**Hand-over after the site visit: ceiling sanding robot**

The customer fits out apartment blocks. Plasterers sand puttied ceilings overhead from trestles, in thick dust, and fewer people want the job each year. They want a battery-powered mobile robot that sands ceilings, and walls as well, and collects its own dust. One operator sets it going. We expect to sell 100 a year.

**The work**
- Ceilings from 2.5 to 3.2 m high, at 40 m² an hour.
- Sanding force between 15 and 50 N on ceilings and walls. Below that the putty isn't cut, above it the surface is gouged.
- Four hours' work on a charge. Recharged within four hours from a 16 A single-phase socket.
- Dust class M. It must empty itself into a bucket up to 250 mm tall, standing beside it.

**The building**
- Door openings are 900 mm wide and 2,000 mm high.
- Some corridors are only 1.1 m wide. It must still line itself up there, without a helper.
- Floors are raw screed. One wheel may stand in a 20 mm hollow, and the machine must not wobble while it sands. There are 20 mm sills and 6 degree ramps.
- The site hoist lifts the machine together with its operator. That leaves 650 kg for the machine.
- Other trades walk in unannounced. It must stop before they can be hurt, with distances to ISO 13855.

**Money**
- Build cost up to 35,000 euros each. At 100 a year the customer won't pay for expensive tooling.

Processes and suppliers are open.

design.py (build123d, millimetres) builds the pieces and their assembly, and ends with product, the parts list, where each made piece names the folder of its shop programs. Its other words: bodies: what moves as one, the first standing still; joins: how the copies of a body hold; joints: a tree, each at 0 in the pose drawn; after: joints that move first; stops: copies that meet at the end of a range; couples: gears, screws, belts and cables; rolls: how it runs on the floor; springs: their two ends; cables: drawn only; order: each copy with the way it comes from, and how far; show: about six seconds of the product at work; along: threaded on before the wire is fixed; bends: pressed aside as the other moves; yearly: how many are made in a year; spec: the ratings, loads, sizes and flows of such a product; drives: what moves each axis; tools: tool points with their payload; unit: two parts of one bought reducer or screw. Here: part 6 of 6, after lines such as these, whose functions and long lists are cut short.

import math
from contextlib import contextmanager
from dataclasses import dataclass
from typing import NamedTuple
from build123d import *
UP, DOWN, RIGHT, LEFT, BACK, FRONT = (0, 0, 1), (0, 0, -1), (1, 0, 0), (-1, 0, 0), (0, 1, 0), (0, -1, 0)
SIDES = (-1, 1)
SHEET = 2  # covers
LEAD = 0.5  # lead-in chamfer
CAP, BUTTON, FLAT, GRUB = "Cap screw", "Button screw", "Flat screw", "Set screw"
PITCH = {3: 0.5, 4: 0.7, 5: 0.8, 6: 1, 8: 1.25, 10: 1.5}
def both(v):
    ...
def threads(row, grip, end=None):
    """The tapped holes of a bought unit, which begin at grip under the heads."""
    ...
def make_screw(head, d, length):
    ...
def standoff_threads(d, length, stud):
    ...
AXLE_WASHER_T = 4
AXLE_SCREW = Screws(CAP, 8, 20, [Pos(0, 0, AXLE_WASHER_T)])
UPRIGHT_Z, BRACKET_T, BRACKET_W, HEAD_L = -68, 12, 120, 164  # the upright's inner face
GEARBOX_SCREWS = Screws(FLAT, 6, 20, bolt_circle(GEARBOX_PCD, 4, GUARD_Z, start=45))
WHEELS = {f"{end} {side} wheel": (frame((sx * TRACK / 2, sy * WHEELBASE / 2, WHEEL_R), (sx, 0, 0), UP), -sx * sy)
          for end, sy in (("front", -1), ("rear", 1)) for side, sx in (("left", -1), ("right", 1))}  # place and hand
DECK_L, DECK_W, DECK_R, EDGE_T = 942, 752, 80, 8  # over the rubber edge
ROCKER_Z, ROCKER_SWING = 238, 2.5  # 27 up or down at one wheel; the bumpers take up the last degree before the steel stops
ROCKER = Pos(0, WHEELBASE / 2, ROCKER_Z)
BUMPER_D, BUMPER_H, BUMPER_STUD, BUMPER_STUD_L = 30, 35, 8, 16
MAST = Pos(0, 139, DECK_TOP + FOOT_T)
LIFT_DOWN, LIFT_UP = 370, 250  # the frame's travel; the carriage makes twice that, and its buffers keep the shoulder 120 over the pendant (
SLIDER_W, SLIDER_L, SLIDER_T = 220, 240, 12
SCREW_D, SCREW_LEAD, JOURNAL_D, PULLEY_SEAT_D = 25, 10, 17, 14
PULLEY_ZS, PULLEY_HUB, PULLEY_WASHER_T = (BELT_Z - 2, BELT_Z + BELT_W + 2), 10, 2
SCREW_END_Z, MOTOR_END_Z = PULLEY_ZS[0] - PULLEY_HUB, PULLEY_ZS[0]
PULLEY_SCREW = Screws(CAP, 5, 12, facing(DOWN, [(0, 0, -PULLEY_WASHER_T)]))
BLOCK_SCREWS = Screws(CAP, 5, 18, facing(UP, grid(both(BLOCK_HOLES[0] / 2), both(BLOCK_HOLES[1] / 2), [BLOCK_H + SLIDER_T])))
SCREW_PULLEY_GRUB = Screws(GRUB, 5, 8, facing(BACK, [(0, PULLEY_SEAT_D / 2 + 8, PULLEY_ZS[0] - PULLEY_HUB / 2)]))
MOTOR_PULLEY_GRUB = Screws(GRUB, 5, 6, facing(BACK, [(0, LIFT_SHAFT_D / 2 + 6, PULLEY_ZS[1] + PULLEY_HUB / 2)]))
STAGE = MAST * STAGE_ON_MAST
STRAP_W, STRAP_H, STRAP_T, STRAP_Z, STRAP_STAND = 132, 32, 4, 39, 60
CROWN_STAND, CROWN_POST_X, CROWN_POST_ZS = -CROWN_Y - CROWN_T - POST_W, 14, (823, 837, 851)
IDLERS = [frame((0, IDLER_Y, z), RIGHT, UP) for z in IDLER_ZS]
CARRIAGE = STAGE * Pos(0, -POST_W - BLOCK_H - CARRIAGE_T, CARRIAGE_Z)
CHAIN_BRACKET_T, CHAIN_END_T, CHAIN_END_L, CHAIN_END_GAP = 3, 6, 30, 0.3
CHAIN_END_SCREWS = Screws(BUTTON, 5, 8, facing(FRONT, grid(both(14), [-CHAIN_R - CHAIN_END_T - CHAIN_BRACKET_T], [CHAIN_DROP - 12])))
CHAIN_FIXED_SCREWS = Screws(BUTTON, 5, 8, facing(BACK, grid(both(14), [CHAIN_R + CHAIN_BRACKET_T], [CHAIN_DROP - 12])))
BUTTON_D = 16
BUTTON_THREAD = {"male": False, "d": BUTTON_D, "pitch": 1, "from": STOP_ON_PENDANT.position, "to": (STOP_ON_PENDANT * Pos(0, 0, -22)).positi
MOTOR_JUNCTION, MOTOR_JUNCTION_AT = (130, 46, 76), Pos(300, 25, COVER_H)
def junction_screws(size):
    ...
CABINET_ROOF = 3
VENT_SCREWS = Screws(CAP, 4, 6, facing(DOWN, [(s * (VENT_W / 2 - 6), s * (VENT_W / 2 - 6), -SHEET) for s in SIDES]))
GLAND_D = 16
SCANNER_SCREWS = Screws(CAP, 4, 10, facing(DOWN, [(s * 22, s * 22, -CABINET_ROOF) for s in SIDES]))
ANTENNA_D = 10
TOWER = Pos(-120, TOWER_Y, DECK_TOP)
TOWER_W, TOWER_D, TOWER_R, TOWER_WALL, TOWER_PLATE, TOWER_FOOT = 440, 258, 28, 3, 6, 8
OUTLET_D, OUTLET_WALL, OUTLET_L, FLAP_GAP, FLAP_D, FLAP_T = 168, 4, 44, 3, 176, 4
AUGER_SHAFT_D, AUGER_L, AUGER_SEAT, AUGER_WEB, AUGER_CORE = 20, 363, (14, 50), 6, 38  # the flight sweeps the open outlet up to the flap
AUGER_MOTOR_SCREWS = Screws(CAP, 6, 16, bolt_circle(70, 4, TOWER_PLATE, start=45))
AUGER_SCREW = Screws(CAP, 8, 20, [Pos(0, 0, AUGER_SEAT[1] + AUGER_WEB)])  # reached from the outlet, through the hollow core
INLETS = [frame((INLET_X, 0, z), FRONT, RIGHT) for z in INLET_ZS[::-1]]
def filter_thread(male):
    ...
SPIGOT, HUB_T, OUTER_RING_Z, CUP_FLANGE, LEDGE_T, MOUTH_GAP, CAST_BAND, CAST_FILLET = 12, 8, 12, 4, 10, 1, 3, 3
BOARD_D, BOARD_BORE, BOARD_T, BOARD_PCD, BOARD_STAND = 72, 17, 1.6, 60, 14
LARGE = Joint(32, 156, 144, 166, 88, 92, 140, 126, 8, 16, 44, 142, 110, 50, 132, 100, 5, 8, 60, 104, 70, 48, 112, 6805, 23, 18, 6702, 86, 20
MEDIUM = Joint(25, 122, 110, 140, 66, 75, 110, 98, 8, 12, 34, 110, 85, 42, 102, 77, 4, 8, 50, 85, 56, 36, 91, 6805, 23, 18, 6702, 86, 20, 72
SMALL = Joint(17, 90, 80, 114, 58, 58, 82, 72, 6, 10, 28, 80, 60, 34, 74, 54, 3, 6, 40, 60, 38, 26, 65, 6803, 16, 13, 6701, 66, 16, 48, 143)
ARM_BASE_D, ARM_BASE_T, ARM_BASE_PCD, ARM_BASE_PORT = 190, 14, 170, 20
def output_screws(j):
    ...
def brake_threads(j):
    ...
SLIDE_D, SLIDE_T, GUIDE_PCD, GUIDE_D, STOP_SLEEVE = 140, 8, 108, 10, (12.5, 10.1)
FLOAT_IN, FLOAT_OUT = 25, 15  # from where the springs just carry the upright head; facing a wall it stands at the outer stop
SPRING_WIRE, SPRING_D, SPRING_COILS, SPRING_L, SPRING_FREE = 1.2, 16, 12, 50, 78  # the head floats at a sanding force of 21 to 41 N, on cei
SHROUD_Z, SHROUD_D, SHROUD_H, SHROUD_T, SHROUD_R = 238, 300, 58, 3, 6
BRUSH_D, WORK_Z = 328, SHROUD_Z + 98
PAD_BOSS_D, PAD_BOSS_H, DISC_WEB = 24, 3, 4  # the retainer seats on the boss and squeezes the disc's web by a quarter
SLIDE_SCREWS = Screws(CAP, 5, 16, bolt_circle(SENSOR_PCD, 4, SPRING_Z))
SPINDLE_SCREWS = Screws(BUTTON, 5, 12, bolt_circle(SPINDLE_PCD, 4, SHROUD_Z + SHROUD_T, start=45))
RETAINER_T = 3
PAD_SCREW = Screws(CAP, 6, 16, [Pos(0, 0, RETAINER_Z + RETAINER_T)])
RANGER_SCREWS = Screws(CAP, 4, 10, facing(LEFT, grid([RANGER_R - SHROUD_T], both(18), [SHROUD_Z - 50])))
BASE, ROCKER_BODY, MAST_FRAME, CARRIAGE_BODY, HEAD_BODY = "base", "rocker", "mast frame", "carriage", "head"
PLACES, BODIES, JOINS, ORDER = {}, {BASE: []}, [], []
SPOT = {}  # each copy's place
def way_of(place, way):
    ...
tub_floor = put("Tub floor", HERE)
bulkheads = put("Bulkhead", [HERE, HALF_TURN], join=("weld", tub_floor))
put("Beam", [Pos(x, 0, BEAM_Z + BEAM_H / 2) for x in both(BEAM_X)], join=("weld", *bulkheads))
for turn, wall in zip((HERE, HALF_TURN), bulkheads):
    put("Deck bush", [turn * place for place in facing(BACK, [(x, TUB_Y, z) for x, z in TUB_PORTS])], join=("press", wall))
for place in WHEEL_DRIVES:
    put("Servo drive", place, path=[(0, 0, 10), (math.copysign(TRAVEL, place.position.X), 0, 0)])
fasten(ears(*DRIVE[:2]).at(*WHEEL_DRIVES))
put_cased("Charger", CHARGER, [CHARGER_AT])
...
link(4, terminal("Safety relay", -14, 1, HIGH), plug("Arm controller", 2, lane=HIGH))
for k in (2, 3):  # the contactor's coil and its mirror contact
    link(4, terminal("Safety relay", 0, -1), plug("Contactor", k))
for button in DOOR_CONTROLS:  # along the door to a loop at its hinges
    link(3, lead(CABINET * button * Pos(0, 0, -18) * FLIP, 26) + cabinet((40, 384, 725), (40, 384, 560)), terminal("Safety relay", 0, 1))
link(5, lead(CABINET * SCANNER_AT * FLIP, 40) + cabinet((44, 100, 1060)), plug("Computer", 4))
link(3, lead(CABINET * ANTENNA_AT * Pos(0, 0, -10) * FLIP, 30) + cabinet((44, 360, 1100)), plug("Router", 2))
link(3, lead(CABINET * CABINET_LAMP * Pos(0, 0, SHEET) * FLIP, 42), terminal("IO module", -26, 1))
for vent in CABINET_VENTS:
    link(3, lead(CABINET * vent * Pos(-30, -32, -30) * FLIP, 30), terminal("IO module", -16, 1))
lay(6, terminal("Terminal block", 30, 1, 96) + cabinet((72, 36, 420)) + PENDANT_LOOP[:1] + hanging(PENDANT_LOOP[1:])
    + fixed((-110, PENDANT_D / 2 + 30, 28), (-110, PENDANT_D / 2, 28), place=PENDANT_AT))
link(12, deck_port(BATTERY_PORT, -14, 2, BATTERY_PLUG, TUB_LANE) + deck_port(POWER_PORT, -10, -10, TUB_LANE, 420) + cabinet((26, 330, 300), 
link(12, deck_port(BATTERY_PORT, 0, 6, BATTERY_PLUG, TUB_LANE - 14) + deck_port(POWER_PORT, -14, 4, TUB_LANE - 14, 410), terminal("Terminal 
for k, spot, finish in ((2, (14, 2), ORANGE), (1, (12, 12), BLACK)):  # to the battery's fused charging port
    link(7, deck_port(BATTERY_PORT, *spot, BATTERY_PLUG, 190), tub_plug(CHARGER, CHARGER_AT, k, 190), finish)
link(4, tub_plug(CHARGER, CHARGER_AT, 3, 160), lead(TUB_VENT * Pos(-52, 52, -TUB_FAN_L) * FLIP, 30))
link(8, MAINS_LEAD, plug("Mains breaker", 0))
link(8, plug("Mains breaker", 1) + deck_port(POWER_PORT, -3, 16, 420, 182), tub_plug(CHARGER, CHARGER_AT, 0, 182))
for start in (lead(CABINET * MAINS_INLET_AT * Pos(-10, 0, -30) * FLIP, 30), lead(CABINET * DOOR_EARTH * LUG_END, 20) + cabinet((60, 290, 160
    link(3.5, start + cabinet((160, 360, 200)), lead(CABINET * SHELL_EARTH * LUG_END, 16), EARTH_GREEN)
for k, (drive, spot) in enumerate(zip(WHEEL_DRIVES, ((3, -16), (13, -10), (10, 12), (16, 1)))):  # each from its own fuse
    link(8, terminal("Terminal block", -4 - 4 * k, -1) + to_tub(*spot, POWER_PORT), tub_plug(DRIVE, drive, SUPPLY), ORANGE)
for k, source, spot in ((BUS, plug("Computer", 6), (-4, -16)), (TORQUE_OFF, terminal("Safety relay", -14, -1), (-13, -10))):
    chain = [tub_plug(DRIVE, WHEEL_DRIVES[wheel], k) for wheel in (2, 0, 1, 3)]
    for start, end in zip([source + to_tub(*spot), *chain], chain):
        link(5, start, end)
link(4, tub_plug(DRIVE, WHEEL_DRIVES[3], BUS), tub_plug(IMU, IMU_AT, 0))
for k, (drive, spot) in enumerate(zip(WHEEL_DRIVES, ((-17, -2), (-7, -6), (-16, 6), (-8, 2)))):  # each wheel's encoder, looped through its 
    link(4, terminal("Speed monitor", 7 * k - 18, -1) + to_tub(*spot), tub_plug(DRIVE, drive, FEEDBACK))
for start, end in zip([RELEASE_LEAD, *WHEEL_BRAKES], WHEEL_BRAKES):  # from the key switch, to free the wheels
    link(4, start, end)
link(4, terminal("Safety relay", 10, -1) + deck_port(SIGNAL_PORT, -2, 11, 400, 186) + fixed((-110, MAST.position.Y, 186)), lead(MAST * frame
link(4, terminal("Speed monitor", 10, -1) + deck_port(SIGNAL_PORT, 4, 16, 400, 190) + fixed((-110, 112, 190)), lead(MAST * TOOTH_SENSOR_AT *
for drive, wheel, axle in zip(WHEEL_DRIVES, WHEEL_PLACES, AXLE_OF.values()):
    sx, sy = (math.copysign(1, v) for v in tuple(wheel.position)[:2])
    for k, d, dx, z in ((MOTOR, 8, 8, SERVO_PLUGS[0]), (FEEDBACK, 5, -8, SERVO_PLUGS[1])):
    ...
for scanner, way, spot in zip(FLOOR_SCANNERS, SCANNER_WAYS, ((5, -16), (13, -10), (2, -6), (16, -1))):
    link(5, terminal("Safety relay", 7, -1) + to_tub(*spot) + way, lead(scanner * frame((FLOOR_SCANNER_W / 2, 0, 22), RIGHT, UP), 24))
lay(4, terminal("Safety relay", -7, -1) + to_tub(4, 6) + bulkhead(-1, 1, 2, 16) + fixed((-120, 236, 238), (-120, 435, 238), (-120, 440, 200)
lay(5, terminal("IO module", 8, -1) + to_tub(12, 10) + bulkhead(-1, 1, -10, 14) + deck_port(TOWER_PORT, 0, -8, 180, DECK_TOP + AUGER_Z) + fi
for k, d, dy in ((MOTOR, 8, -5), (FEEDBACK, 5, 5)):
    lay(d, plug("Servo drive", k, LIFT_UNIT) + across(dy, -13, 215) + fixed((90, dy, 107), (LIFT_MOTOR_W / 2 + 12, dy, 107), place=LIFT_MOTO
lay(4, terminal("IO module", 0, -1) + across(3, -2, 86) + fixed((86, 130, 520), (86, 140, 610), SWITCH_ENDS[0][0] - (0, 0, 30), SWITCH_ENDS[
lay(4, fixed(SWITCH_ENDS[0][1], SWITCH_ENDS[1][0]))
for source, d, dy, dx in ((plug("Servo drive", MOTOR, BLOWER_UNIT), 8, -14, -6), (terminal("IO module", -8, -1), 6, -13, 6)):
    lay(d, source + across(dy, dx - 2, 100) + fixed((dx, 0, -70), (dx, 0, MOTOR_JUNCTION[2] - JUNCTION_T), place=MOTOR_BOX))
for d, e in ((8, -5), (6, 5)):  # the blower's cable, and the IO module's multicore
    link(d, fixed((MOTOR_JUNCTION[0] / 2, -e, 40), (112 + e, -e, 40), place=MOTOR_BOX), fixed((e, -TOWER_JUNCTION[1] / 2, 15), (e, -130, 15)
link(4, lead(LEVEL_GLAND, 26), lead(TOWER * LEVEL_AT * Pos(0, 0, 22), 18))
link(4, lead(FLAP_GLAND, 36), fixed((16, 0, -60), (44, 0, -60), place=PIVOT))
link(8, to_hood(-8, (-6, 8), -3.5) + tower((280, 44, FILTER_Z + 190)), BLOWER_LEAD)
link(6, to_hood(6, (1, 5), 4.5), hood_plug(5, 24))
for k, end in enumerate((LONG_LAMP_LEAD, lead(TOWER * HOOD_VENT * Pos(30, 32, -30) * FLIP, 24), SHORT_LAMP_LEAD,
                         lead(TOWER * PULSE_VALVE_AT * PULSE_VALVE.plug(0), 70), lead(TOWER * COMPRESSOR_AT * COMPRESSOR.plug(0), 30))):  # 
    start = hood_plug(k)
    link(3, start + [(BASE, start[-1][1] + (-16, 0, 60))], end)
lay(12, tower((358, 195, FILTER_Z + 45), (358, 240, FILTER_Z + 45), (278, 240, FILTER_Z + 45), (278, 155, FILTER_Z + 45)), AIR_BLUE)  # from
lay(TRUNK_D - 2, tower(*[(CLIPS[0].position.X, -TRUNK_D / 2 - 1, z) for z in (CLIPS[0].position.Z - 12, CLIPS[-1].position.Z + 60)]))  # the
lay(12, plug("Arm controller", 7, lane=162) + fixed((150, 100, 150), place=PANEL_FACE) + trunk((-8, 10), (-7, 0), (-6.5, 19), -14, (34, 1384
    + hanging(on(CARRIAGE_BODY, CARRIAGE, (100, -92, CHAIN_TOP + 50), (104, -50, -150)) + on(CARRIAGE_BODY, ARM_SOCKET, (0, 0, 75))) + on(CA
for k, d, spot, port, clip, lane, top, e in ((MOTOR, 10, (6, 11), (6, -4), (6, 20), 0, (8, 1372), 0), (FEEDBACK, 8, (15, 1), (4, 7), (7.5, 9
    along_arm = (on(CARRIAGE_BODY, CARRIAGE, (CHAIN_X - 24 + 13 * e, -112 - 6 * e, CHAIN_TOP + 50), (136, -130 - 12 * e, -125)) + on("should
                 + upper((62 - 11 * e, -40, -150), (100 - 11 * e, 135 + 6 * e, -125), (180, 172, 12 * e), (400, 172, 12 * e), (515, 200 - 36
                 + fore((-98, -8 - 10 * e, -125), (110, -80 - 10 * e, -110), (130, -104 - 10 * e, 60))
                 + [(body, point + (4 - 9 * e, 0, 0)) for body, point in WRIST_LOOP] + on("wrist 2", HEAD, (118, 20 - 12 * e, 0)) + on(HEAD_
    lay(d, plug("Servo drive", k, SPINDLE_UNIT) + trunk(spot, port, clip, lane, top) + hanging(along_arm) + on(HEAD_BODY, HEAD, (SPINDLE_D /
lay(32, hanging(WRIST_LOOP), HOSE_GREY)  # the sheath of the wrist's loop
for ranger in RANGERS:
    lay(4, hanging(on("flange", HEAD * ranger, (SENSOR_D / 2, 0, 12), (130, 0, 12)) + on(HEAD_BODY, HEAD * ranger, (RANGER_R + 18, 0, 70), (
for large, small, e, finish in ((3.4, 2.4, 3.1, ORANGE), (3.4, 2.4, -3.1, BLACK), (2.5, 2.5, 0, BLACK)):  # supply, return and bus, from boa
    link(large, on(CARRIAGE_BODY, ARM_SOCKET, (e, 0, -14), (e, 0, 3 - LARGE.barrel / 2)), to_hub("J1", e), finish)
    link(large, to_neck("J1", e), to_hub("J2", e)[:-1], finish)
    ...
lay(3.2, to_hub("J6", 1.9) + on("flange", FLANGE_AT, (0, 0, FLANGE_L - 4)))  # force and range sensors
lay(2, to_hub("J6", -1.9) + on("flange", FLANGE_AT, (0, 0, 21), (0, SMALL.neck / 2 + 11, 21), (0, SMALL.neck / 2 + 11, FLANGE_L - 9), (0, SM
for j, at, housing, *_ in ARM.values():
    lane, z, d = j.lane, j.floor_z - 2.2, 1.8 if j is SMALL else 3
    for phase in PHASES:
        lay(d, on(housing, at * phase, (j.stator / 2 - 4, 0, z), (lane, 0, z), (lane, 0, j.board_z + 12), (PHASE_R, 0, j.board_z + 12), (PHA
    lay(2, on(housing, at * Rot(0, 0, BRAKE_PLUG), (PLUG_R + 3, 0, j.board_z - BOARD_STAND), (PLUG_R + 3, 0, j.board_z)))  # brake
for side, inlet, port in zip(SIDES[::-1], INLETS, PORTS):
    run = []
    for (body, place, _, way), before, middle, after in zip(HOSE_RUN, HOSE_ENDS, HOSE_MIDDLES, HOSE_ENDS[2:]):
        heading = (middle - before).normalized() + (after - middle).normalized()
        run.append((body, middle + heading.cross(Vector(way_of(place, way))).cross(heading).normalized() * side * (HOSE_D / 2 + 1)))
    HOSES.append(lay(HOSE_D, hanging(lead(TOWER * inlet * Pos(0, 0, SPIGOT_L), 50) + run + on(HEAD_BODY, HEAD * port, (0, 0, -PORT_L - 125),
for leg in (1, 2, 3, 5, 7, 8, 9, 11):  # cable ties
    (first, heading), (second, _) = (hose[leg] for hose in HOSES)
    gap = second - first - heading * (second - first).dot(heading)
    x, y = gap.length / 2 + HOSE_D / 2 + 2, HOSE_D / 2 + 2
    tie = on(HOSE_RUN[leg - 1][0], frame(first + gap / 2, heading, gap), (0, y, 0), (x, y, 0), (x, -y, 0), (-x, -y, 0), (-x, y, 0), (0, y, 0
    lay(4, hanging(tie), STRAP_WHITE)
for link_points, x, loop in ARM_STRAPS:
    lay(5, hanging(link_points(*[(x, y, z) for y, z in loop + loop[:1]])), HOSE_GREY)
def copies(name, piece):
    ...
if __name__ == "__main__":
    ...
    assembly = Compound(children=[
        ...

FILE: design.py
        *copies("Cap screw M6x16", make_screw(CAP, 6, 16)),  # Cap screw M6x16
        *copies("Cap screw M6x22", make_screw(CAP, 6, 22)),  # Cap screw M6x22
        *copies("Cap screw M6x25", make_screw(CAP, 6, 25)),  # Cap screw M6x25
        *copies("Cap screw M6x50", make_screw(CAP, 6, 50)),  # Cap screw M6x50
        *copies("Cap screw M6x55", make_screw(CAP, 6, 55)),  # Cap screw M6x55
        *copies("Cap screw M6x110", make_screw(CAP, 6, 110)),  # Cap screw M6x110
        *copies("Cap screw M8x16", make_screw(CAP, 8, 16)),  # Cap screw M8x16
        *copies("Cap screw M8x20", make_screw(CAP, 8, 20)),  # Cap screw M8x20
        *copies("Cap screw M8x25", make_screw(CAP, 8, 25)),  # Cap screw M8x25
        *copies("Cap screw M8x30", make_screw(CAP, 8, 30)),  # Cap screw M8x30
        *copies("Cap screw M10x25", make_screw(CAP, 10, 25)),  # Cap screw M10x25
        *copies("Flat screw M4x10", make_screw(FLAT, 4, 10)),  # Flat screw M4x10
        *copies("Flat screw M4x12", make_screw(FLAT, 4, 12)),  # Flat screw M4x12
        *copies("Flat screw M4x16", make_screw(FLAT, 4, 16)),  # Flat screw M4x16
        *copies("Flat screw M5x10", make_screw(FLAT, 5, 10)),  # Flat screw M5x10
        *copies("Flat screw M5x16", make_screw(FLAT, 5, 16)),  # Flat screw M5x16
        *copies("Flat screw M5x20", make_screw(FLAT, 5, 20)),  # Flat screw M5x20
        *copies("Flat screw M5x40", make_screw(FLAT, 5, 40)),  # Flat screw M5x40
        *copies("Flat screw M6x20", make_screw(FLAT, 6, 20)),  # Flat screw M6x20
        *copies("Flat screw M6x25", make_screw(FLAT, 6, 25)),  # Flat screw M6x25
        *copies("Flat screw M6x30", make_screw(FLAT, 6, 30)),  # Flat screw M6x30
        *copies("Flat screw M6x35", make_screw(FLAT, 6, 35)),  # Flat screw M6x35
        *copies("Flat screw M8x20", make_screw(FLAT, 8, 20)),  # Flat screw M8x20
        *copies("Flat screw M8x25", make_screw(FLAT, 8, 25)),  # Flat screw M8x25
        *copies("Set screw M3x4", make_screw(GRUB, 3, 4)),  # Set screw M3x4
        *copies("Set screw M5x6", make_screw(GRUB, 5, 6)),  # Set screw M5x6
        *copies("Set screw M5x8", make_screw(GRUB, 5, 8)),  # Set screw M5x8
        *copies("Set screw M6x30", make_screw(GRUB, 6, 30)),  # Set screw M6x30
    ])

STEEL, STRONG_STEEL, PANEL = "mild steel S235", "structural steel S355", "steel DC01"
ALLOY, BENT_ALLOY, EXTRUSION, CASTING = "aluminium 6061-T6", "aluminium 5052-H32", "aluminium 6063-T6", "aluminium A356"
PINK, GREY, DARK, ANODISED, ARM_PAINT, CAP_BLUE, CLOTH_GREY = "#e65c8c paint", "#77797a paint", "#2e2f30 paint", "#aaa9a4 aluminium", "#b4b6b7 paint", "#4b6886 plastic", "#82817e fabric"
WHEEL_SERVO = "servo gear motor 48 V 400 W 3,000 rpm with brake, encoder and 50:1 planetary gearbox, output on taper rollers for 4 kN"
LIFT_SERVO = "servo motor 48 V 750 W 3,000 rpm with brake and absolute encoder, frame 80, shaft 19 x 40"
SCREW_BRAKE = "flat spring-applied brake 24 V 18 W, 5 N m, 84 x 17, hub bore 14 with keyway"
BALL_SCREW = "ball screw 25 x 10 with flanged nut, ends machined"
ENERGY_CHAIN = "energy chain 28 x 58, radius 90, with end brackets and brass thread inserts"
SCREW_SUPPORT = "flanged fixed bearing unit, bore 17, with lock nut"
WELD_HINGE = "weld-on lift-off hinge 10 x 60"
AUGER_MOTOR = "worm gear motor 24 V 60 W, 30 rpm, 10 N m"
FLAP_MOTOR = "self-locking worm gear motor 24 V 10 W, 5 rpm, 6 N m"
SPINDLE = "brushless spindle motor 48 V 500 W, 1,800 rpm, sealed"
GEARS = {size: f"strain wave reducer size {size}, 100:1, high-torque series for {peak} N m peak, hollow, with crossed-roller bearing" for size, peak in ((32, 433), (25, 204), (17, 70))}
MOTORS = {32: "frameless torque motor 104 x 48, 48 V 880 W, 4.2 N m, 10 peak", 25: "frameless torque motor 85 x 36, 48 V 660 W, 2.1 N m, 5.2 peak", 17: "frameless torque motor 60 x 26, 48 V 225 W, 0.72 N m, 1.8 peak"}
BRAKES = {size: f"spring-applied hollow brake 48 V {watts} W, {torque} N m" for size, watts, torque in ((32, 8, 4), (25, 6, 1.7), (17, 5, 0.6))}  # through 100:1, each slips under its gear's peak
TUBE_BEARINGS = {6702: "thin-section ball bearing 6702, 15 x 21 x 4", 6701: "thin-section ball bearing 6701, 12 x 18 x 4"}


def made(material, finish):
    return {"material": material, "finish": finish}


def bought(name, finish, grams, **more):
    return {"bought": name, "finish": finish, "grams": grams, **more}


PIECES = {
    "Clinch nut": {"bought": "CLINCH M4"},
    "Wheel plate right": made(STRONG_STEEL, "zinc steel"),
    "Wheel plate left": made(STRONG_STEEL, "zinc steel"),
    "Roller": bought("Mecanum roller 38 x 89, polyurethane on two sealed bearings", "#c9b35a plastic", 110, material="TPU"),
    "Lock nut": {"bought": "ISO7040 M6"},
    "Small lock nut": {"bought": "ISO10511 M4"},
    "Wheel hub": made("steel C45", "zinc steel"),
    "Hub disc": made(PANEL, "#e9a9c9 paint"),
    "Hub plug": bought("soft blanking plug for a 32 bore", "#e9a9c9 plastic", 5, material="TPE"),
    "Axle key": bought("parallel key DIN 6885 A 6 x 6 x 36", "steel", 10, material="steel C45"),
    "Axle washer": bought("shaft end washer 8.4 x 28 x 4", "zinc steel", 18, material="steel C45"),
    "Wheel servo": bought(WHEEL_SERVO, "#4a4b4d paint", 4400, threads=threads(GEARBOX_SCREWS, BRACKET_T)),
    "Wheel shaft": bought(WHEEL_SERVO, "steel", 400, threads=threads(AXLE_SCREW, AXLE_WASHER_T + 1)),
    "Bracket upright": made(STEEL, GREY),
    "Bracket head": made(STEEL, GREY),
    "Gusset": made(STEEL, GREY),
    "Mudguard": made(PANEL, GREY),
    "Mudguard cheek": made(PANEL, GREY),
    "Servo drive": bought("DC servo drive 48 V 20 A (50 A peak) with brake output, STO and CANopen", "#202224 paint", 450),
    "Charger": bought("on-board battery charger 220 V AC to 58.4 V 50 A, enclosed, with a 24 V fan output and thermal cut-back", "aluminium", 5200),
    "Inertial unit": bought("inertial measurement unit 24 V 1 W, CAN", "#c05a1e paint", 70),
    "Floor scanner": bought("safety laser scanner 24 V 4 W, 270 degrees, protective field to 4 m, 16 switched field sets with contour teach-in, two safe outputs", "black plastic", 260),
    "Beam": made(STEEL, DARK),
    "Rocker": made(STEEL, DARK),
    "Rocker lug": made(STEEL, DARK),
    "Rocker stop": made(STEEL, DARK),
    "Rocker hanger": made(STEEL, DARK),
    "Pivot pin": made("steel C45", "blackened steel"),
    "Pivot bush": bought("flanged dry bush 16 x 18 x 17, ISO 3547, PTFE on bronze", "steel", 9),
    "Rocker bumper": bought("bump stop 30 x 35 on a steel plate with an M8 stud", "black rubber", 45, material="rubber NR", threads=[{"male": True, "d": BUMPER_STUD, "pitch": PITCH[BUMPER_STUD], "from": (0, 0, 0), "to": (0, 0, -BUMPER_STUD_L)}]),
    "Bulkhead": made(STEEL, DARK),
    "Tub floor": made(STEEL, DARK),
    "Tub side": made(PANEL, "#b9bbbb paint"),
    "Tub fan": bought("filter fan 24 V 12 W, 150 x 150, IP54, 65 m3/h through its outlet filter", "black plastic", 520),
    "Tub filter": bought("louvred outlet filter 150 x 150, IP54", "black plastic", 160),
    "Deck": made(STEEL, PINK),
    "Deck bush": bought("soft cable bush for a 50 hole, 12 long", "black rubber", 8, material="TPE"),
    "Wall bush": bought("soft cable bush for a 50 hole, 5 long", "black rubber", 5, material="TPE"),
    "Cover bush": bought("soft cable bush for a 34 hole, 5 long, slit", "black rubber", 3, material="TPE"),
    "Hood bush": bought("soft cable bush for a 22 hole, 5 long", "black rubber", 2, material="TPE"),
    "Deck skirt": made(STEEL, PINK),
    "Deck trim": bought("rubber edging profile 8 x 20, joined to a ring", "#2f3031 rubber", 620, material="rubber EPDM"),
    "Safety edge": bought("pressure-sensitive safety edge 8 x 22, two-channel, 24 V", "#9a978c rubber", 640, material="rubber EPDM"),
    "Column rail": bought("profile rail HGR20, hardened and ground, 860 long", "steel", 1900, material="bearing steel 100Cr6"),
    "Frame rail": bought("profile rail HGR20, hardened and ground, 780 long", "steel", 1720, material="bearing steel 100Cr6"),
    "Guide block": bought("linear guide ball block HGH20CA with double wipers", "steel", 300, material="bearing steel 100Cr6", threads=threads(BLOCK_SCREWS, SLIDER_T)),
    "Buffer": bought("end stop for size 20 rail, steel core with polyurethane faces", "black plastic", 25),
    "Column": made(EXTRUSION, ANODISED),
    "Mast foot": made(STEEL, GREY),
    "Motor plate": made(STEEL, "zinc steel"),
    "Plate washer": {"bought": "ISO7089 M8"},
    "Mast cheek": made(STEEL, GREY),
    "Cheek shim": made("galvanised steel DX51D", "zinc steel"),
    "Column cap": made(ALLOY, ANODISED),
    "Strip bridge": made(ALLOY, ANODISED),
    "Column strip": made("stainless steel 304", "stainless steel"),
    "Belt anchor": made(STEEL, "zinc steel"),
    "Belt clamp": made(STEEL, "zinc steel"),
    "Saddle clamp": made(STEEL, "zinc steel"),
    "Ball screw": bought(BALL_SCREW, "steel", 5000, material="bearing steel 100Cr6", threads=threads(PULLEY_SCREW.at(Pos(0, 0, SCREW_END_Z)), PULLEY_WASHER_T + LEAD)),
    "Screw support": bought(SCREW_SUPPORT, "blackened steel", 330),
    "Screw support race": bought(SCREW_SUPPORT, "steel", 90),
    "Screw brake": bought(SCREW_BRAKE, "blackened steel", 450),
    "Screw brake disc": bought(SCREW_BRAKE, "steel", 80),
    "Tooth sensor": bought("two-channel gear tooth sensor 24 V 0.5 W, side-looking, flanged", "black plastic", 30),
    "Lift motor": bought(LIFT_SERVO, "#202224 paint", 3600),
    "Lift motor shaft": bought(LIFT_SERVO, "steel", 220, threads=threads(PULLEY_SCREW.at(Pos(0, 0, MOTOR_END_Z)), PULLEY_WASHER_T)),
    "Screw pulley": bought("steel timing pulley HTD 5M, 48 teeth, 15 wide, no flanges, bore 14 with keyway", "steel", 660, threads=threads(SCREW_PULLEY_GRUB, 0, SCREW_PULLEY_GRUB.length)),
    "Motor pulley": bought("timing pulley HTD 5M, 24 teeth, 15 wide, bore 19 with keyway", "aluminium", 60, threads=threads(MOTOR_PULLEY_GRUB, 0, MOTOR_PULLEY_GRUB.length)),
    "Screw key": bought("parallel key DIN 6885 A 5 x 5 x 36", "steel", 7, material="steel C45"),
    "Motor key": bought("parallel key DIN 6885 A 6 x 6 x 22", "steel", 6, material="steel C45"),
    "Pulley washer": bought("shaft end washer 5.3 x 25 x 2", "zinc steel", 7, material="steel C45"),
    "Drive belt": bought("timing belt HTD 5M, 480 long, 15 wide", "black rubber", 30, material="rubber CR"),
    "Limit switch": bought("inductive limit switch 24 V, 18 mm head, range 8 on all metals", "#b5b7b6 plastic", 70),
    "Slider": made(ALLOY, ANODISED),
    "Limit vane": made(PANEL, PINK),
    "Nut block": made(ALLOY, ANODISED),
    "Ball nut": bought(BALL_SCREW, "steel", 480, material="bearing steel 100Cr6"),
    "Post": made(ALLOY, "#8f8d88 aluminium"),
    "Jack lug": made(STEEL, "zinc steel"),
    "Crown": made(BENT_ALLOY, ANODISED),
    "Crown standoff": bought("hexagon standoff M3 x 20, male and female", "zinc steel", 4, threads=standoff_threads(3, CROWN_STAND, 6)),
    "Strap": made(BENT_ALLOY, "#d0d1d0 aluminium"),
    "Strap tongue": made(STEEL, "zinc steel"),
    "Strap standoff": bought("hexagon standoff M5 x 60, male and female", "zinc steel", 24, threads=standoff_threads(5, STRAP_STAND, 8)),
    "Idler axle": made("alloy steel 42CrMo4", "blackened steel"),
    "Idler": made(ALLOY, "aluminium"),
    "Idler spacer": made(ALLOY, "aluminium"),
    "Idler bearing inner": {"bought": "BEARING 6001"},
    "Idler bearing outer": {"bought": "BEARING 6001"},
    "Screw bearing inner": {"bought": "BEARING 6203"},
    "Screw bearing outer": {"bought": "BEARING 6203"},

    "Lifting belt": bought("timing belt AT5, 25 wide, polyurethane on steel cords, 1,750 N working load, cut 1,730 long", "#a9aaa8 rubber", 150, material="TPU"),
    "Carriage": made(ALLOY, "#6f6f6d aluminium"),
    "Belt saddle": made(ALLOY, "aluminium"),
    "Chain bracket": made(STEEL, DARK),
    "Energy chain": bought(ENERGY_CHAIN, "#2a2c2e plastic", 900, material="PA6-GF30", threads=threads(CHAIN_FIXED_SCREWS, CHAIN_BRACKET_T, 8)),
    "Chain end": bought(ENERGY_CHAIN, "#2a2c2e plastic", 25, material="PA6-GF30", threads=threads(CHAIN_END_SCREWS, CHAIN_BRACKET_T, CHAIN_BRACKET_T + CHAIN_END_T - CHAIN_END_GAP)),
    "Box wall left": made(PANEL, PINK),
    "Box wall right": made(PANEL, PINK),
    "Box band": made(PANEL, PINK),
    "Box back": made(PANEL, PINK),
    "Box door": made(PANEL, PINK),
    "Box lid": made(PANEL, PINK),
    "Door hinge": bought("butt hinge 30 x 44 with a lift-out pin", "stainless steel", 28, material="stainless steel 304"),
    "Pull handle": bought("flat pull handle 22 x 82", "stainless steel", 45, material="stainless steel 304"),
    "Battery": bought("LiFePO4 battery pack 48 V 150 Ah with management board, thermistors, 150 A fuse and a charging port fused at 63 A", "#30343a paint", 62000),
    "Pendant stand": made("PA12", "#3a3b3c plastic"),
    "Pendant": bought("teach pendant 24 V 10 W with a 10 inch touch screen and enabling switch", "#3a3b3c plastic", 1500, threads=[BUTTON_THREAD]),
    "Stop button": bought("emergency stop button, 16 mm, two opening contacts 24 V 1 A", "#b3202e plastic", 25, threads=[{"male": True, "d": BUTTON_D, "pitch": 1, "from": (0, 0, 0), "to": (0, 0, -18)}]),
    "Drive cover": made(PANEL, PINK),
    "Motor junction box": bought("die-cast junction box 130 x 46 x 76 with terminals", PINK, 330, threads=threads(junction_screws(MOTOR_JUNCTION), SHEET)),
    "Tower junction box": bought("die-cast junction box 62 x 80 x 30 with terminals and two glands", PINK, 130),
    "Cabinet shell": made(PANEL, PINK),
    "Cabinet floor": made(STEEL, PINK),
    "Cabinet roof": made(STEEL, PINK),
    "Cabinet header": made(PANEL, PINK),
    "Cabinet door": made(PANEL, PINK),
    "Door rail": made(PANEL, PINK),
    "Door stiffener": made(PANEL, PINK),
    "Door gasket": made("foam", "black rubber"),
    "Hinge pin": bought(WELD_HINGE, PINK, 22, material=STEEL),
    "Hinge socket": bought(WELD_HINGE, PINK, 14, material=STEEL),
    "Start button": bought("illuminated push button, 16 mm, 24 V 1 A", "#3a8f4a plastic", 15, threads=[{"male": True, "d": BUTTON_D, "pitch": 1, "from": (0, 0, 0), "to": (0, 0, -18)}]),
    "Key switch": bought("key selector switch, 16 mm, three positions, 24 V 5 A", "#2a2c2e plastic", 30, threads=[{"male": True, "d": BUTTON_D, "pitch": 1, "from": (0, 0, 0), "to": (0, 0, -18)}]),
    "Panel nut": bought("panel nut M16 x 1", "zinc steel", 4, threads=[{"male": False, "d": BUTTON_D, "pitch": 1, "from": (0, 0, 0), "to": (0, 0, 4)}]),
    "Gland nut": bought("gland nut M16 x 1.5", "zinc steel", 4, threads=[{"male": False, "d": GLAND_D, "pitch": 1.5, "from": (0, 0, 0), "to": (0, 0, 4)}]),
    "Antenna nut": bought("panel nut M10 x 1", "zinc steel", 2, threads=[{"male": False, "d": ANTENNA_D, "pitch": 1, "from": (0, 0, 0), "to": (0, 0, 4)}]),
    "Gland": bought("cable gland M16 x 1.5 for cables of 4 to 8", "#b5b7b6 plastic", 10, threads=[{"male": True, "d": GLAND_D, "pitch": 1.5, "from": (0, 0, 0), "to": (0, 0, -9)}]),
    "Antenna": bought("wireless antenna 2.4 and 5 GHz, panel mount", "black plastic", 20, threads=[{"male": True, "d": ANTENNA_D, "pitch": 1, "from": (0, 0, 0), "to": (0, 0, -10)}]),
    "Filter fan": bought("filter fan 24 V 3 W, 106 x 106, IP54", "#a8a9a6 plastic", 210, threads=threads(VENT_SCREWS, SHEET)),
    "Cable hook": bought("self-adhesive cable hook 22 x 50", "#d8cfcf plastic", 6, material="ABS"),
    "Visor": made(PANEL, PINK),
    "Isolator": bought("rotary battery isolator 48 V 125 A, lockable", "#2a2c2e plastic", 320),
    "Mains inlet": bought("flanged charging inlet 250 V 16 A, two poles and earth, with cap", "#2a4f9a plastic", 110),
    "Long lamp": bought("LED signal strip 24 V 4 W, amber, 300 long", "#ffc24a plastic", 60, material="PC"),
    "Short lamp": bought("LED signal strip 24 V 2 W, amber, 120 long", "#ffc24a plastic", 28, material="PC"),
    "Scanner": bought("navigation laser scanner 24 V 7 W, 270 degrees", "#4b4c4e plastic", 420, threads=threads(SCANNER_SCREWS, CABINET_ROOF)),
    "Scanner post": made(PANEL, PINK),
    "Scanner hood": made(PANEL, PINK),
    "Mounting plate": made("galvanised steel DX51D", "zinc steel"),
    "Plate standoff": {"bought": "STANDOFF M5x18"},
    "Earth stud": {"bought": "STUD M6x16"},
    "Earth lug": bought("crimped ring terminal M6 with a toothed face", "brass", 2),
    "Mains breaker": bought("enclosed two-pole circuit breaker 230 V 16 A with 30 mA residual current trip", "#e4e4e0 plastic", 320),
    "Arm controller": bought("robot arm controller 48 V DC 1.2 kW with a separate 24 V logic supply, safe speed and workspace limits, and safety and I/O terminals", "#c9cbcc paint", 4500),
    "Computer": bought("fanless industrial computer 24 V 45 W", "#34373b paint", 1600),
    "Converter": bought("DC converter 48 V to 24 V 20 A", "aluminium", 700),
    "Router": bought("industrial wireless router 24 V 6 W", "#34373b paint", 250),
    "Contactor": bought("DC contactor 48 V 150 A with precharge and mirror contact, coil 24 V", "black plastic", 420),
    "Top hat rail": bought("top-hat rail 35 x 7.5, EN 60715", "zinc steel", 105),
    "Safety relay": bought("two-channel safety controller 24 V, 24 inputs, 4 field-set outputs, instant and delayed relay outputs 6 A, with rail clip", "#e8c21a plastic", 300),
    "Speed monitor": bought("safe speed monitor 24 V 8 W, six encoder inputs, with rail clip", "#e8c21a plastic", 280),
    "IO module": bought("CANopen I/O module 24 V, 16 in, 16 out and two motor bridges 5 A on a supply of their own, with rail clip", "#8d9092 plastic", 220),
    "Breaker bank": bought("DC circuit breakers, 100 A for the drives and 16 A for the converter, with rail clip", "#e4e4e0 plastic", 360),
    "Terminal block": bought("distribution terminals 48 V 125 A and 24 V, a fuse in each outlet, and through terminals for the pendant, with rail clip", "#8d9092 plastic", 290),
    "Tower front": made(STEEL, PINK),
    "Tie bar": made(STEEL, PINK),
    "Tie shim": made("galvanised steel DX51D", "zinc steel"),
    "Tower foot": made(STEEL, PINK),
    "Hopper drive end": made(STEEL, PINK),
    "Hopper outlet end": made(STEEL, PINK),
    "Hopper": made(PANEL, PINK),
    "Bin floor": made(STEEL, PINK),
    "Bin ramp": made(PANEL, PINK),
    "Bin shell": made(PANEL, PINK),
    "Filter deck": made(STEEL, PINK),
    "Hatch": made(PANEL, PINK),
    "Hatch spacer": bought("spacer ring 4.3 x 8 x 2", "zinc steel", 0.6),
    "Hatch gasket": made("foam", "black rubber"),
    "Hood shell": made(PANEL, PINK),
    "Hood top": made(STEEL, PINK),
    "Hood tab": made(STEEL, PINK),
    "Apron": made(PANEL, PINK),
    "Outlet": made(STEEL, PINK),
    "Outlet ear": made(STEEL, PINK),
    "Hopper rib": made(STEEL, PINK),
    "Flap": made(STEEL, PINK),
    "Flap gasket": made("foam", "black rubber"),
    "Flap arm": made(STEEL, PINK),
    "Flap motor": bought(FLAP_MOTOR, "#b9bbbb paint", 380),
    "Flap shaft": bought(FLAP_MOTOR, "steel", 30),
    "Auger motor": bought(AUGER_MOTOR, "#8d9092 paint", 2100, threads=threads(AUGER_MOTOR_SCREWS, TOWER_PLATE)),
    "Auger shaft": bought(AUGER_MOTOR, "steel", 220, threads=threads(AUGER_SCREW, AUGER_WEB)),
    "Auger": bought("conveyor screw 118 x 348, pitch 90, on a tube 38 x 3, D-bore 20", "stainless steel", 1850, material="stainless steel 304"),
    "Level switch": bought("capacitive bin level switch 24 V", "#2a2c2e plastic", 90),
    "Filter": bought("pleated screw-in filter cartridge 150 x 380, 2 m2, dust class M, neck Rd 100 x 4 with gasket", "#e6e2d6 plastic", 1000, threads=filter_thread(True)),
    "Filter holder": bought("cartridge holder Rd 100 x 4 with its gasket flange", "#8d9092 plastic", 240, threads=filter_thread(False)),
    "Plenum": made(ALLOY, "aluminium"),
    "Blowpipe": made("stainless steel 304", "stainless steel"),
    "Blower": bought("brushless vacuum blower 48 V 800 W, 180 m3/h, 8 kPa, tangential outlet", "#8d9092 paint", 3400),
    "Compressor": bought("diaphragm compressor 24 V 60 W, 5 bar, with receiver", "#34373b paint", 1500),
    "Hood terminals": bought("distribution box 24 V, a multicore inlet and five separately switched, fused plug outlets, one by a 10 A relay", "#8d9092 plastic", 160),
    "Pulse valve": bought("diaphragm pulse valve 24 V 8 W, push-in outlet for a 16 pipe, with differential pressure switch", "brass", 320),
    "Inlet spigot": made(STEEL, GREY),
    "Inlet flange": made(PANEL, GREY),
    "Hose cuff": bought("hose end cuff for a 32 spigot, with its worm-drive clip", "#77787a plastic", 28),
    "Trunk clip": bought("saddle clip for a 28 mm conduit", "zinc steel", 14),
    "Service strip": made(PANEL, PINK),
    "Housing 32": made(CASTING, ARM_PAINT),
    "Housing 25": made(CASTING, ARM_PAINT),
    "Housing 17": made(CASTING, ARM_PAINT),
    "Output hub 32": made("aluminium 7075-T6", "aluminium"),
    "Output hub 25": made("aluminium 7075-T6", "aluminium"),
    "Output hub 17": made("aluminium 7075-T6", "aluminium"),
    "Cable tube 32": made("stainless steel 304", "stainless steel"),
    "Cable tube 25": made("stainless steel 304", "stainless steel"),
    "Cable tube 17": made("stainless steel 304", "stainless steel"),
    "Dust seal 32": bought("dust lip seal for joint size 32", "black rubber", 6, material="rubber NBR"),
    "Dust seal 25": bought("dust lip seal for joint size 25", "black rubber", 6, material="rubber NBR"),
    "Dust seal 17": bought("dust lip seal for joint size 17", "black rubber", 6, material="rubber NBR"),
    "Gear ring 32": bought(GEARS[32], "steel", 1350),
    "Gear ring 25": bought(GEARS[25], "steel", 620),
    "Gear ring 17": bought(GEARS[17], "steel", 230),
    "Gear output 32": bought(GEARS[32], "steel", 1050, threads=threads(output_screws(LARGE), HUB_T)),
    "Gear output 25": bought(GEARS[25], "steel", 480, threads=threads(output_screws(MEDIUM), HUB_T)),
    "Gear output 17": bought(GEARS[17], "steel", 170, threads=threads(output_screws(SMALL), HUB_T)),
    "Wave generator 32": bought(GEARS[32], "steel", 330),
    "Wave generator 25": bought(GEARS[25], "steel", 150),
    "Wave generator 17": bought(GEARS[17], "steel", 50),
    "Bearing shield 32": made(ALLOY, "aluminium"),
    "Bearing shield 25": made(ALLOY, "aluminium"),
    "Bearing shield 17": made(ALLOY, "aluminium"),
    "Bearing retainer large": made(STEEL, "zinc steel"),
    "Bearing retainer small": made(STEEL, "zinc steel"),
    "Rotor spacer large": made(STEEL, "steel"),
    "Rotor spacer small": made(STEEL, "steel"),
    "Motor cup 32": made(ALLOY, "aluminium"),
    "Motor cup 25": made(ALLOY, "aluminium"),
    "Motor cup 17": made(ALLOY, "aluminium"),
    "Stator 32": bought(MOTORS[32], "copper", 1300),
    "Stator 25": bought(MOTORS[25], "copper", 690),
    "Stator 17": bought(MOTORS[17], "copper", 260),
    "Rotor 32": bought(MOTORS[32], "steel", 380),
    "Rotor 25": bought(MOTORS[25], "steel", 205),
    "Rotor 17": bought(MOTORS[17], "steel", 70),
    "Rotor shaft 32": made("alloy steel 42CrMo4", "steel"),
    "Rotor shaft 25": made("alloy steel 42CrMo4", "steel"),
    "Rotor shaft 17": made("alloy steel 42CrMo4", "steel"),
    "Rotor bearing inner large": {"bought": "BEARING 6805"},
    "Rotor bearing inner small": {"bought": "BEARING 6803"},
    "Rotor bearing outer large": {"bought": "BEARING 6805"},
    "Rotor bearing outer small": {"bought": "BEARING 6803"},
    "Wave washer large": bought("wave spring washer for a 37 bearing, 0.3 thick", "steel", 0.6, material="spring steel", flexible=True),
    "Wave washer small": bought("wave spring washer for a 26 bearing, 0.3 thick", "steel", 0.4, material="spring steel", flexible=True),
    "Brake large": bought(BRAKES[32], "blackened steel", 420, threads=brake_threads(LARGE)),
    "Brake medium": bought(BRAKES[25], "blackened steel", 420, threads=brake_threads(MEDIUM)),
    "Brake small": bought(BRAKES[17], "blackened steel", 200, threads=brake_threads(SMALL)),
    "Brake disc large": bought(BRAKES[32], "steel", 70),
    "Brake disc medium": bought(BRAKES[25], "steel", 70),
    "Brake disc small": bought(BRAKES[17], "steel", 30),
    "Encoder hub large": made("aluminium 7075-T6", "aluminium"),
    "Tube bearing inner large": bought(TUBE_BEARINGS[6702], "steel", 1, material="bearing steel 100Cr6"),
    "Tube bearing outer large": bought(TUBE_BEARINGS[6702], "steel", 2.6, material="bearing steel 100Cr6"),
    "Encoder hub small": made("aluminium 7075-T6", "aluminium"),
    "Tube bearing inner small": bought(TUBE_BEARINGS[6701], "steel", 0.8, material="bearing steel 100Cr6"),
    "Tube bearing outer small": bought(TUBE_BEARINGS[6701], "steel", 2.3, material="bearing steel 100Cr6"),
    "Motor encoder ring large": bought("nonius magnet ring 34.5 x 19, 32 and 31 pole pairs, for the motor", "#3a3b3c plastic", 6),
    "Motor encoder ring small": bought("nonius magnet ring 34.5 x 16, 32 and 31 pole pairs, for the motor", "#3a3b3c plastic", 6),
    "Output encoder ring large": bought("nonius magnet ring 34.5, 32 and 31 pole pairs, on a collet clamp for a 15 shaft, for the output", "#3a3b3c plastic", 14),
    "Output encoder ring small": bought("nonius magnet ring 34.5, 32 and 31 pole pairs, on a collet clamp for a 12 shaft, for the output", "#3a3b3c plastic", 14),
    "Board standoff": bought("hexagon standoff M3 x 14, male and female", "brass", 2, threads=standoff_threads(3, BOARD_STAND, 5)),
    "Joint board": made("FR4", "green"),
    "Joint cap 32": made("PA12", CAP_BLUE),
    "Joint cap 25": made("PA12", CAP_BLUE),
    "Joint cap 17": made("PA12", CAP_BLUE),
    "Arm base": made(ALLOY, "#8f9091 paint"),
    "Arm socket": bought("keyed hybrid socket and plug 48 V 25 A, M20 x 1.5", "zinc steel", 60, threads=[{"male": True, "d": ARM_BASE_PORT, "pitch": 1.5, "from": (0, 0, 0), "to": (0, 0, -14)}]),
    "Reducer": made(ALLOY, ARM_PAINT),
    "Upper tube": made(ALLOY, "aluminium"),
    "Forearm tube": made(ALLOY, "aluminium"),
    "Elbow": made(CASTING, ARM_PAINT),
    "Elbow cap": made("PA12", CAP_BLUE),
    "Tool flange": made(ALLOY, "aluminium"),
    "Light ring": bought("LED status ring 12 V 2 W, 63 x 86", "#39d97a plastic", 30, material="PC"),
    "Upper sleeve": bought("robot protective sleeve for the upper arm, coated fabric with elastic cuffs", CLOTH_GREY, 320, material="fabric"),
    "Forearm sleeve": bought("robot protective sleeve for the forearm, coated fabric with elastic cuffs", CLOTH_GREY, 220, material="fabric"),
    "Force sensor": bought("force sensor 200 N, 12 V 1 W, ISO 9409-1-50 on the robot's side", "aluminium", 290, threads=threads(SLIDE_SCREWS, SLIDE_T)),
    "Flange dowel": {"bought": "ISO2338 6x12"},
    "Diamond pin": bought("diamond locating pin 6 x 12, hardened and ground, shank m6, head g6", "steel", 2),
    "Slide base": made(ALLOY, ANODISED),
    "Guide pin": made("hardened shaft steel", "steel"),
    "Stop sleeve": made(ALLOY, "aluminium"),
    "Float spring": made("spring steel", "steel"),
    "Guide bush": bought("linear ball bushing LM10LUU, 10 x 19 x 55, with wipers", "steel", 62, material="bearing steel 100Cr6"),
    "Spring seat": {"bought": "ISO7089 M10"},
    "Stop washer": bought("wide washer 5.3 x 20 x 1.5", "zinc steel", 3),
    "Float plate": made(ALLOY, ANODISED),
    "Pillar": made(ALLOY, "#3a3b3c aluminium"),
    "Shroud": made(BENT_ALLOY, "#a3aaa4 aluminium"),
    "Hose port": made(ALLOY, "aluminium"),
    "Brush rim": bought("ring brush 300, nylon bristles in a steel band clip with a tightening screw", "#c2a045 plastic", 190, material="PA6"),
    "Spindle motor": bought(SPINDLE, "#b3ad96 paint", 1350, threads=threads(SPINDLE_SCREWS, SHROUD_T)),
    "Spindle shaft": bought(SPINDLE, "steel", 300, threads=threads(PAD_SCREW, PAD_BOSS_H + RETAINER_T + 2)),
    "Backing pad": bought("sander backing pad 280 with hook face, four drive pins and suction holes, D-bore 14", "#2a2c2e plastic", 520, material="PA6-GF30"),
    "Abrasive disc": bought("foam-backed abrasive disc 280, grit 150, with loop back and holes for drive pins", "#b9a98a plastic", 90, material="foam"),
    "Retainer": made(BENT_ALLOY, "aluminium"),
    "Ranger bracket": made(BENT_ALLOY, ANODISED),
    "Range sensor": bought("laser range sensor 12 V 2 W, 50 to 1,500 mm", "#3f8f7a plastic", 140, threads=threads(RANGER_SCREWS, SHROUD_T)),
    "Button screw M3x8": {"bought": "ISO7380 M3x8"},
    "Button screw M4x6": {"bought": "ISO7380 M4x6"},
    "Button screw M4x8": {"bought": "ISO7380 M4x8"},
    "Button screw M4x10": {"bought": "ISO7380 M4x10"},
    "Button screw M4x16": {"bought": "ISO7380 M4x16"},
    "Button screw M5x8": {"bought": "ISO7380 M5x8"},
    "Button screw M5x12": {"bought": "ISO7380 M5x12"},
    "Button screw M6x16": {"bought": "ISO7380 M6x16"},
    "Button screw M8x16": {"bought": "ISO7380 M8x16"},
    "Cap screw M3x12": {"bought": "ISO4762 M3x12"},
    "Cap screw M3x16": {"bought": "ISO4762 M3x16"},
    "Cap screw M3x20": {"bought": "ISO4762 M3x20"},
    "Cap screw M3x25": {"bought": "ISO4762 M3x25"},
    "Cap screw M3x40": {"bought": "ISO4762 M3x40"},
    "Cap screw M4x6": {"bought": "ISO4762 M4x6"},
    "Cap screw M4x8": {"bought": "ISO4762 M4x8"},
    "Cap screw M4x10": {"bought": "ISO4762 M4x10"},
    "Cap screw M4x12": {"bought": "ISO4762 M4x12"},
    "Cap screw M4x16": {"bought": "ISO4762 M4x16"},
    "Cap screw M4x20": {"bought": "ISO4762 M4x20"},
    "Cap screw M4x50": {"bought": "ISO4762 M4x50"},
    "Cap screw M5x12": {"bought": "ISO4762 M5x12"},
    "Cap screw M5x16": {"bought": "ISO4762 M5x16"},
    "Cap screw M5x18": {"bought": "ISO4762 M5x18"},
    "Cap screw M5x20": {"bought": "ISO4762 M5x20"},
    "Cap screw M5x25": {"bought": "ISO4762 M5x25"},
    "Cap screw M5x30": {"bought": "ISO4762 M5x30"},
    "Cap screw M5x60": {"bought": "ISO4762 M5x60"},
    "Cap screw M6x16": {"bought": "ISO4762 M6x16"},
    "Cap screw M6x22": {"bought": "ISO4762 M6x22"},
    "Cap screw M6x25": {"bought": "ISO4762 M6x25"},
    "Cap screw M6x50": {"bought": "ISO4762 M6x50"},
    "Cap screw M6x55": {"bought": "ISO4762 M6x55"},
    "Cap screw M6x110": {"bought": "ISO4762 M6x110"},
    "Cap screw M8x16": {"bought": "ISO4762 M8x16"},
    "Cap screw M8x20": {"bought": "ISO4762 M8x20"},
    "Cap screw M8x25": {"bought": "ISO4762 M8x25"},
    "Cap screw M8x30": {"bought": "ISO4762 M8x30"},
    "Cap screw M10x25": {"bought": "ISO4762 M10x25"},
    "Flat screw M4x10": {"bought": "ISO10642 M4x10"},
    "Flat screw M4x12": {"bought": "ISO10642 M4x12"},
    "Flat screw M4x16": {"bought": "ISO10642 M4x16"},
    "Flat screw M5x10": {"bought": "ISO10642 M5x10"},
    "Flat screw M5x16": {"bought": "ISO10642 M5x16"},
    "Flat screw M5x20": {"bought": "ISO10642 M5x20"},
    "Flat screw M5x40": {"bought": "ISO10642 M5x40"},
    "Flat screw M6x20": {"bought": "ISO10642 M6x20"},
    "Flat screw M6x25": {"bought": "ISO10642 M6x25"},
    "Flat screw M6x30": {"bought": "ISO10642 M6x30"},
    "Flat screw M6x35": {"bought": "ISO10642 M6x35"},
    "Flat screw M8x20": {"bought": "ISO10642 M8x20"},
    "Flat screw M8x25": {"bought": "ISO10642 M8x25"},
    "Set screw M3x4": {"bought": "ISO4026 M3x4"},
    "Set screw M5x6": {"bought": "ISO4026 M5x6"},
    "Set screw M5x8": {"bought": "ISO4026 M5x8"},
    "Set screw M6x30": {"bought": "ISO4026 M6x30"},
}
for name, piece in PIECES.items():
    if "bought" not in piece:
        piece["folder"] = name.lower().replace(" ", "_")


def hinge(name, on, moves, place, way=UP, **more):
    return {"name": name, "type": "hinge", "on": on, "moves": moves, "at": place.position, "axis": way_of(place, way), **more}


def arm_joints(name, axle):
    parent, child = (axle.output, axle.housing)[::axle.outward]
    return [hinge(name, parent, child, axle.at, range=[-axle.limit - axle.posed, axle.limit - axle.posed]), hinge(f"{name} rotor", axle.housing, f"{name} rotor", axle.at)]


ARM_CLEAR = {"J2": -25}  # the wrist leaves the top of the mast before the lift comes down
SANDING_PATH = [(0, -26, -1, 10), (0, -41, -13, 25), (-20, -42, -12, 40), (-37, -37, -17, 25), (-37, -23, -5, 10), (-20, -8, 3, 0)]  # J1, J2, J3 and J6, with the disc flat on the ceiling

product = {
    "name": "Ceiling sanding robot",
    "yearly": 100,
    "pieces": PIECES,
    "bodies": BODIES,
    "joins": JOINS,
    "joints": [
        hinge("rocker", BASE, ROCKER_BODY, ROCKER, BACK, range=list(both(ROCKER_SWING)), holds_by="load"),  # an uneven floor sets it
        *[{"name": wheel, "type": "hinge", "on": AXLE_OF[wheel], "moves": wheel, "at": place.position, "axis": RIGHT} for wheel, (place, _) in WHEELS.items()],
        {"name": "lift", "type": "slide", "on": BASE, "moves": MAST_FRAME, "at": STAGE.position, "axis": UP, "range": [-LIFT_DOWN, LIFT_UP], "after": ARM_CLEAR},
        {"name": "carriage", "type": "slide", "on": MAST_FRAME, "moves": CARRIAGE_BODY, "at": CARRIAGE.position, "axis": UP, "range": [-LIFT_DOWN, LIFT_UP], "after": ARM_CLEAR},
        hinge("ball screw", BASE, "ball screw", MAST),
        hinge("lift rotor", BASE, "lift rotor", LIFT_MOTOR),
        *[hinge(body, MAST_FRAME, body, STAGE * idler) for body, idler in zip(IDLER_BODIES, IDLERS)],
        *[joint for name, axle in ARM.items() for joint in arm_joints(name, axle)],
        {"name": "float", "type": "slide", "on": "flange", "moves": HEAD_BODY, "at": HEAD.position, "axis": UP, "range": [-FLOAT_IN, FLOAT_OUT]},
        hinge("disc", HEAD_BODY, "disc", HEAD),
        hinge("auger", BASE, "auger", AUGER),
        hinge("flap", BASE, "flap", PIVOT, DOWN, range=[0, 90]),
    ],
    "stops": [
        *[{"joint": "rocker", "at": -side * ROCKER_SWING, "between": [stop, deck]} for side, stop in zip(SIDES, ROCKER_STOPS)],
        {"joint": "lift", "at": -LIFT_DOWN, "between": ["Guide block-1", COLUMN_BUFFERS[0]]},
        {"joint": "lift", "at": LIFT_UP, "between": ["Guide block-3", COLUMN_BUFFERS[2]]},
        {"joint": "float", "at": FLOAT_OUT, "between": ["Guide bush-1", "Stop washer-1"]},
        {"joint": "float", "at": -FLOAT_IN, "between": ["Spring seat-1", "Stop sleeve-1"]},
    ],
    "bends": [[bumper, deck] for bumper in ROCKER_BUMPERS],
    "couples": [
        {"follows": "ball screw", "drive": "lift", "ratio": -360 / SCREW_LEAD, "between": SCREW_SET, "unit": True},
        {"follows": "lift rotor", "drive": "ball screw", "between": ["Motor pulley-1", "Screw pulley-1"], "belt": "Drive belt-1"},
        {"follows": "carriage", "drive": "lift", "ratio": 1, "cable": True},  # by the lifting belt, clamped to the column and to the carriage
        {"follows": "lower idler", "drive": "upper idler", "between": ["Idler-1", "Idler-2"], "belt": "Lifting belt-1"},  # the belt turns both as the frame moves
        *[{"follows": f"{name} rotor", "drive": name, "ratio": 100 * axle.outward, "between": [GEAR_OF[name][0], GEAR_OF[name][axle.outward]], "unit": True} for name, axle in ARM.items()],
    ],
    "drives": [
        *[{"joint": wheel, "by": parts, "rated": 57, "peak": 150, "speed": 282, "brake": True} for wheel, parts in WHEEL_DRIVE.items()],
        {"joint": "lift", "by": LIFT_DRIVE, "rated": 2600, "peak": 7000, "speed": 100, "brake": True},
        *[{"joint": name, "by": MOTOR_OF[name], "rated": axle.rated, "peak": axle.peak, "speed": axle.speed, "brake": True} for name, axle in ARM.items()],
        {"joint": "disc", "by": SPINDLE_DRIVE, "rated": 2.6, "peak": 6, "speed": 10800},
        {"joint": "auger", "by": AUGER_DRIVE, "rated": 10, "peak": 20, "speed": 180},
        {"joint": "flap", "by": FLAP_DRIVE, "rated": 6, "peak": 10, "speed": 30, "brake": True},  # its worm locks itself
    ],
    "tools": [{"on": "Force sensor-1", "at": (HEAD * Pos(0, 0, WORK_Z)).position, "payload_kg": 7}],  # hoses and sanding force, besides the head's own 5.5 kg
    "springs": [{"copy": spring, "from": ["flange", SPOT[spring].position], "to": [HEAD_BODY, (SPOT[spring] * Pos(0, 0, SPRING_L)).position]} for spring in SPRINGS],
    "rolls": {"along": FRONT, "wheels": [[wheel, *rollers] for wheel, rollers in TYRES.items()]},  # each roller also spins on its bolt, for travel sideways

    # Rails: 48 V 125 A from the battery, through its fuse, the isolator, the breakers and the contactor to the terminal block; 24 V 20 A from the converter,
    # ahead of the contactor, for the computer, router, IO module, safety relay, speed monitor, pendant and the logic of the arm controller and (in the torque-off cables) of the drives;
    # 220 V AC 16 A from the mains inlet through the mains breaker to the charger, which feeds the battery through the deck. The inlet's earth goes to the cabinet's stud,
    # from there to the door's and the mounting plate's, and with the mains cable to the charger's case. Each load's cable carries its return, to the terminal block and the battery.
    # Copper and fuses: battery 35 mm2; charger 2 x 10 mm2, 63 A; arm controller 2 x 4 mm2, 32 A; each servo drive its own 2 x 2.5 mm2, 25 A.
    # Wheel servos (12 A, 36 A peak): a servo drive each in the tub, motor and brake by one cable and encoder by another through the bulkhead.
    # Lift servo (20 A, 50 A peak) with brake and encoder, spindle (13 A) with feedback, blower (20 A): the cabinet's three servo drives, through the cross port.
    # Arm: the controller's 48 V 25 A and bus run through the energy chain to the arm's socket, then from joint board to joint board through the cable tubes,
    # on FEP wires of 4 mm2 to the elbow and 1.5 mm2 (14 A) beyond it; motor leads are 2.5 mm2 (18 A), in the wrist 0.75 mm2 (4.7 A).
    # Each board drives its motor and its 48 V brake and reads both encoder rings; the last one feeds the light ring, the force sensor and the range sensors.
    # IO module (24 V): limit switches, auger, the cabinet's fans and lamp; by a multicore through the two junction boxes the level switch and the flap, and on to the hood's terminals,
    # with a core and a fused outlet each, compressor (2.5 A, by a relay), pulse valve, fan and both lamps. The charger feeds the tub's fan: 250 W warm its 65 m3/h by 12 K.
    # The three cables in the energy chain are chain-rated for 7.5 diameters.
    # Computer: navigation scanner, router, safety relay; one CAN line to the cabinet's drives and the IO module, another to the wheel drives and the inertial unit.
    # Stop circuit, two channels: both stop buttons, the enabling switch (the pendant's by through terminals), the key switch, the safety edge, the four floor scanners and the speed monitor
    # reach the safety relay. Stop category 1: the drives brake every axis, the disc in 0.2 s; after 0.5 s the relay drops the contactor, whose mirror contact it watches, the torque-off
    # inputs of all drives and joint boards, and the screw's brake, and the brakes close by their springs. The auger's and the flap's bridges go off at once. A start button resets it.
    # Speed monitor: the four wheel encoders, the lift's encoder and the tooth sensor. If screw and motor differ by four teeth, the screw's brake (5 N m against 1.9) drops at once.
    # Scanner fields, which the relay picks by the wheels' speed: to 0.5 m/s, 2,380 in the way of travel and 60 beside the deck; to 0.1 m/s, for doors and walls, 60 all round the deck.
    # In both, arm, lift, disc and auger have no torque. They run only at a standstill, in the work field: 4,000 round the robot (ISO 13855: 1,900 of reach, which the arm controller's
    # safe workspace limit keeps, and 2,080 for a stop in 0.6 s), or as far as the walls and the dust bucket, whose contour is taught at each station.
    # Key switch: automatic; manual, which mutes scanners and edge while the enabling switch is held, with the disc and the auger off, the base at 0.1 m/s and the arm at 0.25;
    # and push, which takes all torque off and puts 24 V on the four wheel brakes.
    "cables": CABLES,
    "order": ORDER,
    "show": [
        {"move": {"lift": -70, "roll": 150}, "seconds": 0.8},
        {"move": {"lift": 0, "roll": 300, "disc": 360}, "seconds": 0.8},
        {"move": {"lift": 9, "float": -18, "disc": 720}, "seconds": 0.3},
        *[{"move": {"J1": j1, "J2": j2, "J3": j3, "J4": j2 + j3, "J5": -j1, "J6": j6, "disc": 1800 + 1080 * k}, "seconds": 0.6} for k, (j1, j2, j3, j6) in enumerate(SANDING_PATH)],
        {"move": {"lift": -40, "float": 0, "flap": 80, "auger": -360}, "seconds": 0.8},
    ],
    "spec": {"grams": 550000, "size": [DECK_W, None, None], "volts": 48, "watts": 1500, "run_hours": 4,
             "flows": [{"of": "air", "in": (TOWER * INLETS[0] * Pos(0, 0, 10)).position, "out": (OUTLET * Pos(0, -20, OUTLET_L + 20)).position, "open": {"flap": 90}, "shut": {"flap": 0}, "bore": 20}]},
}
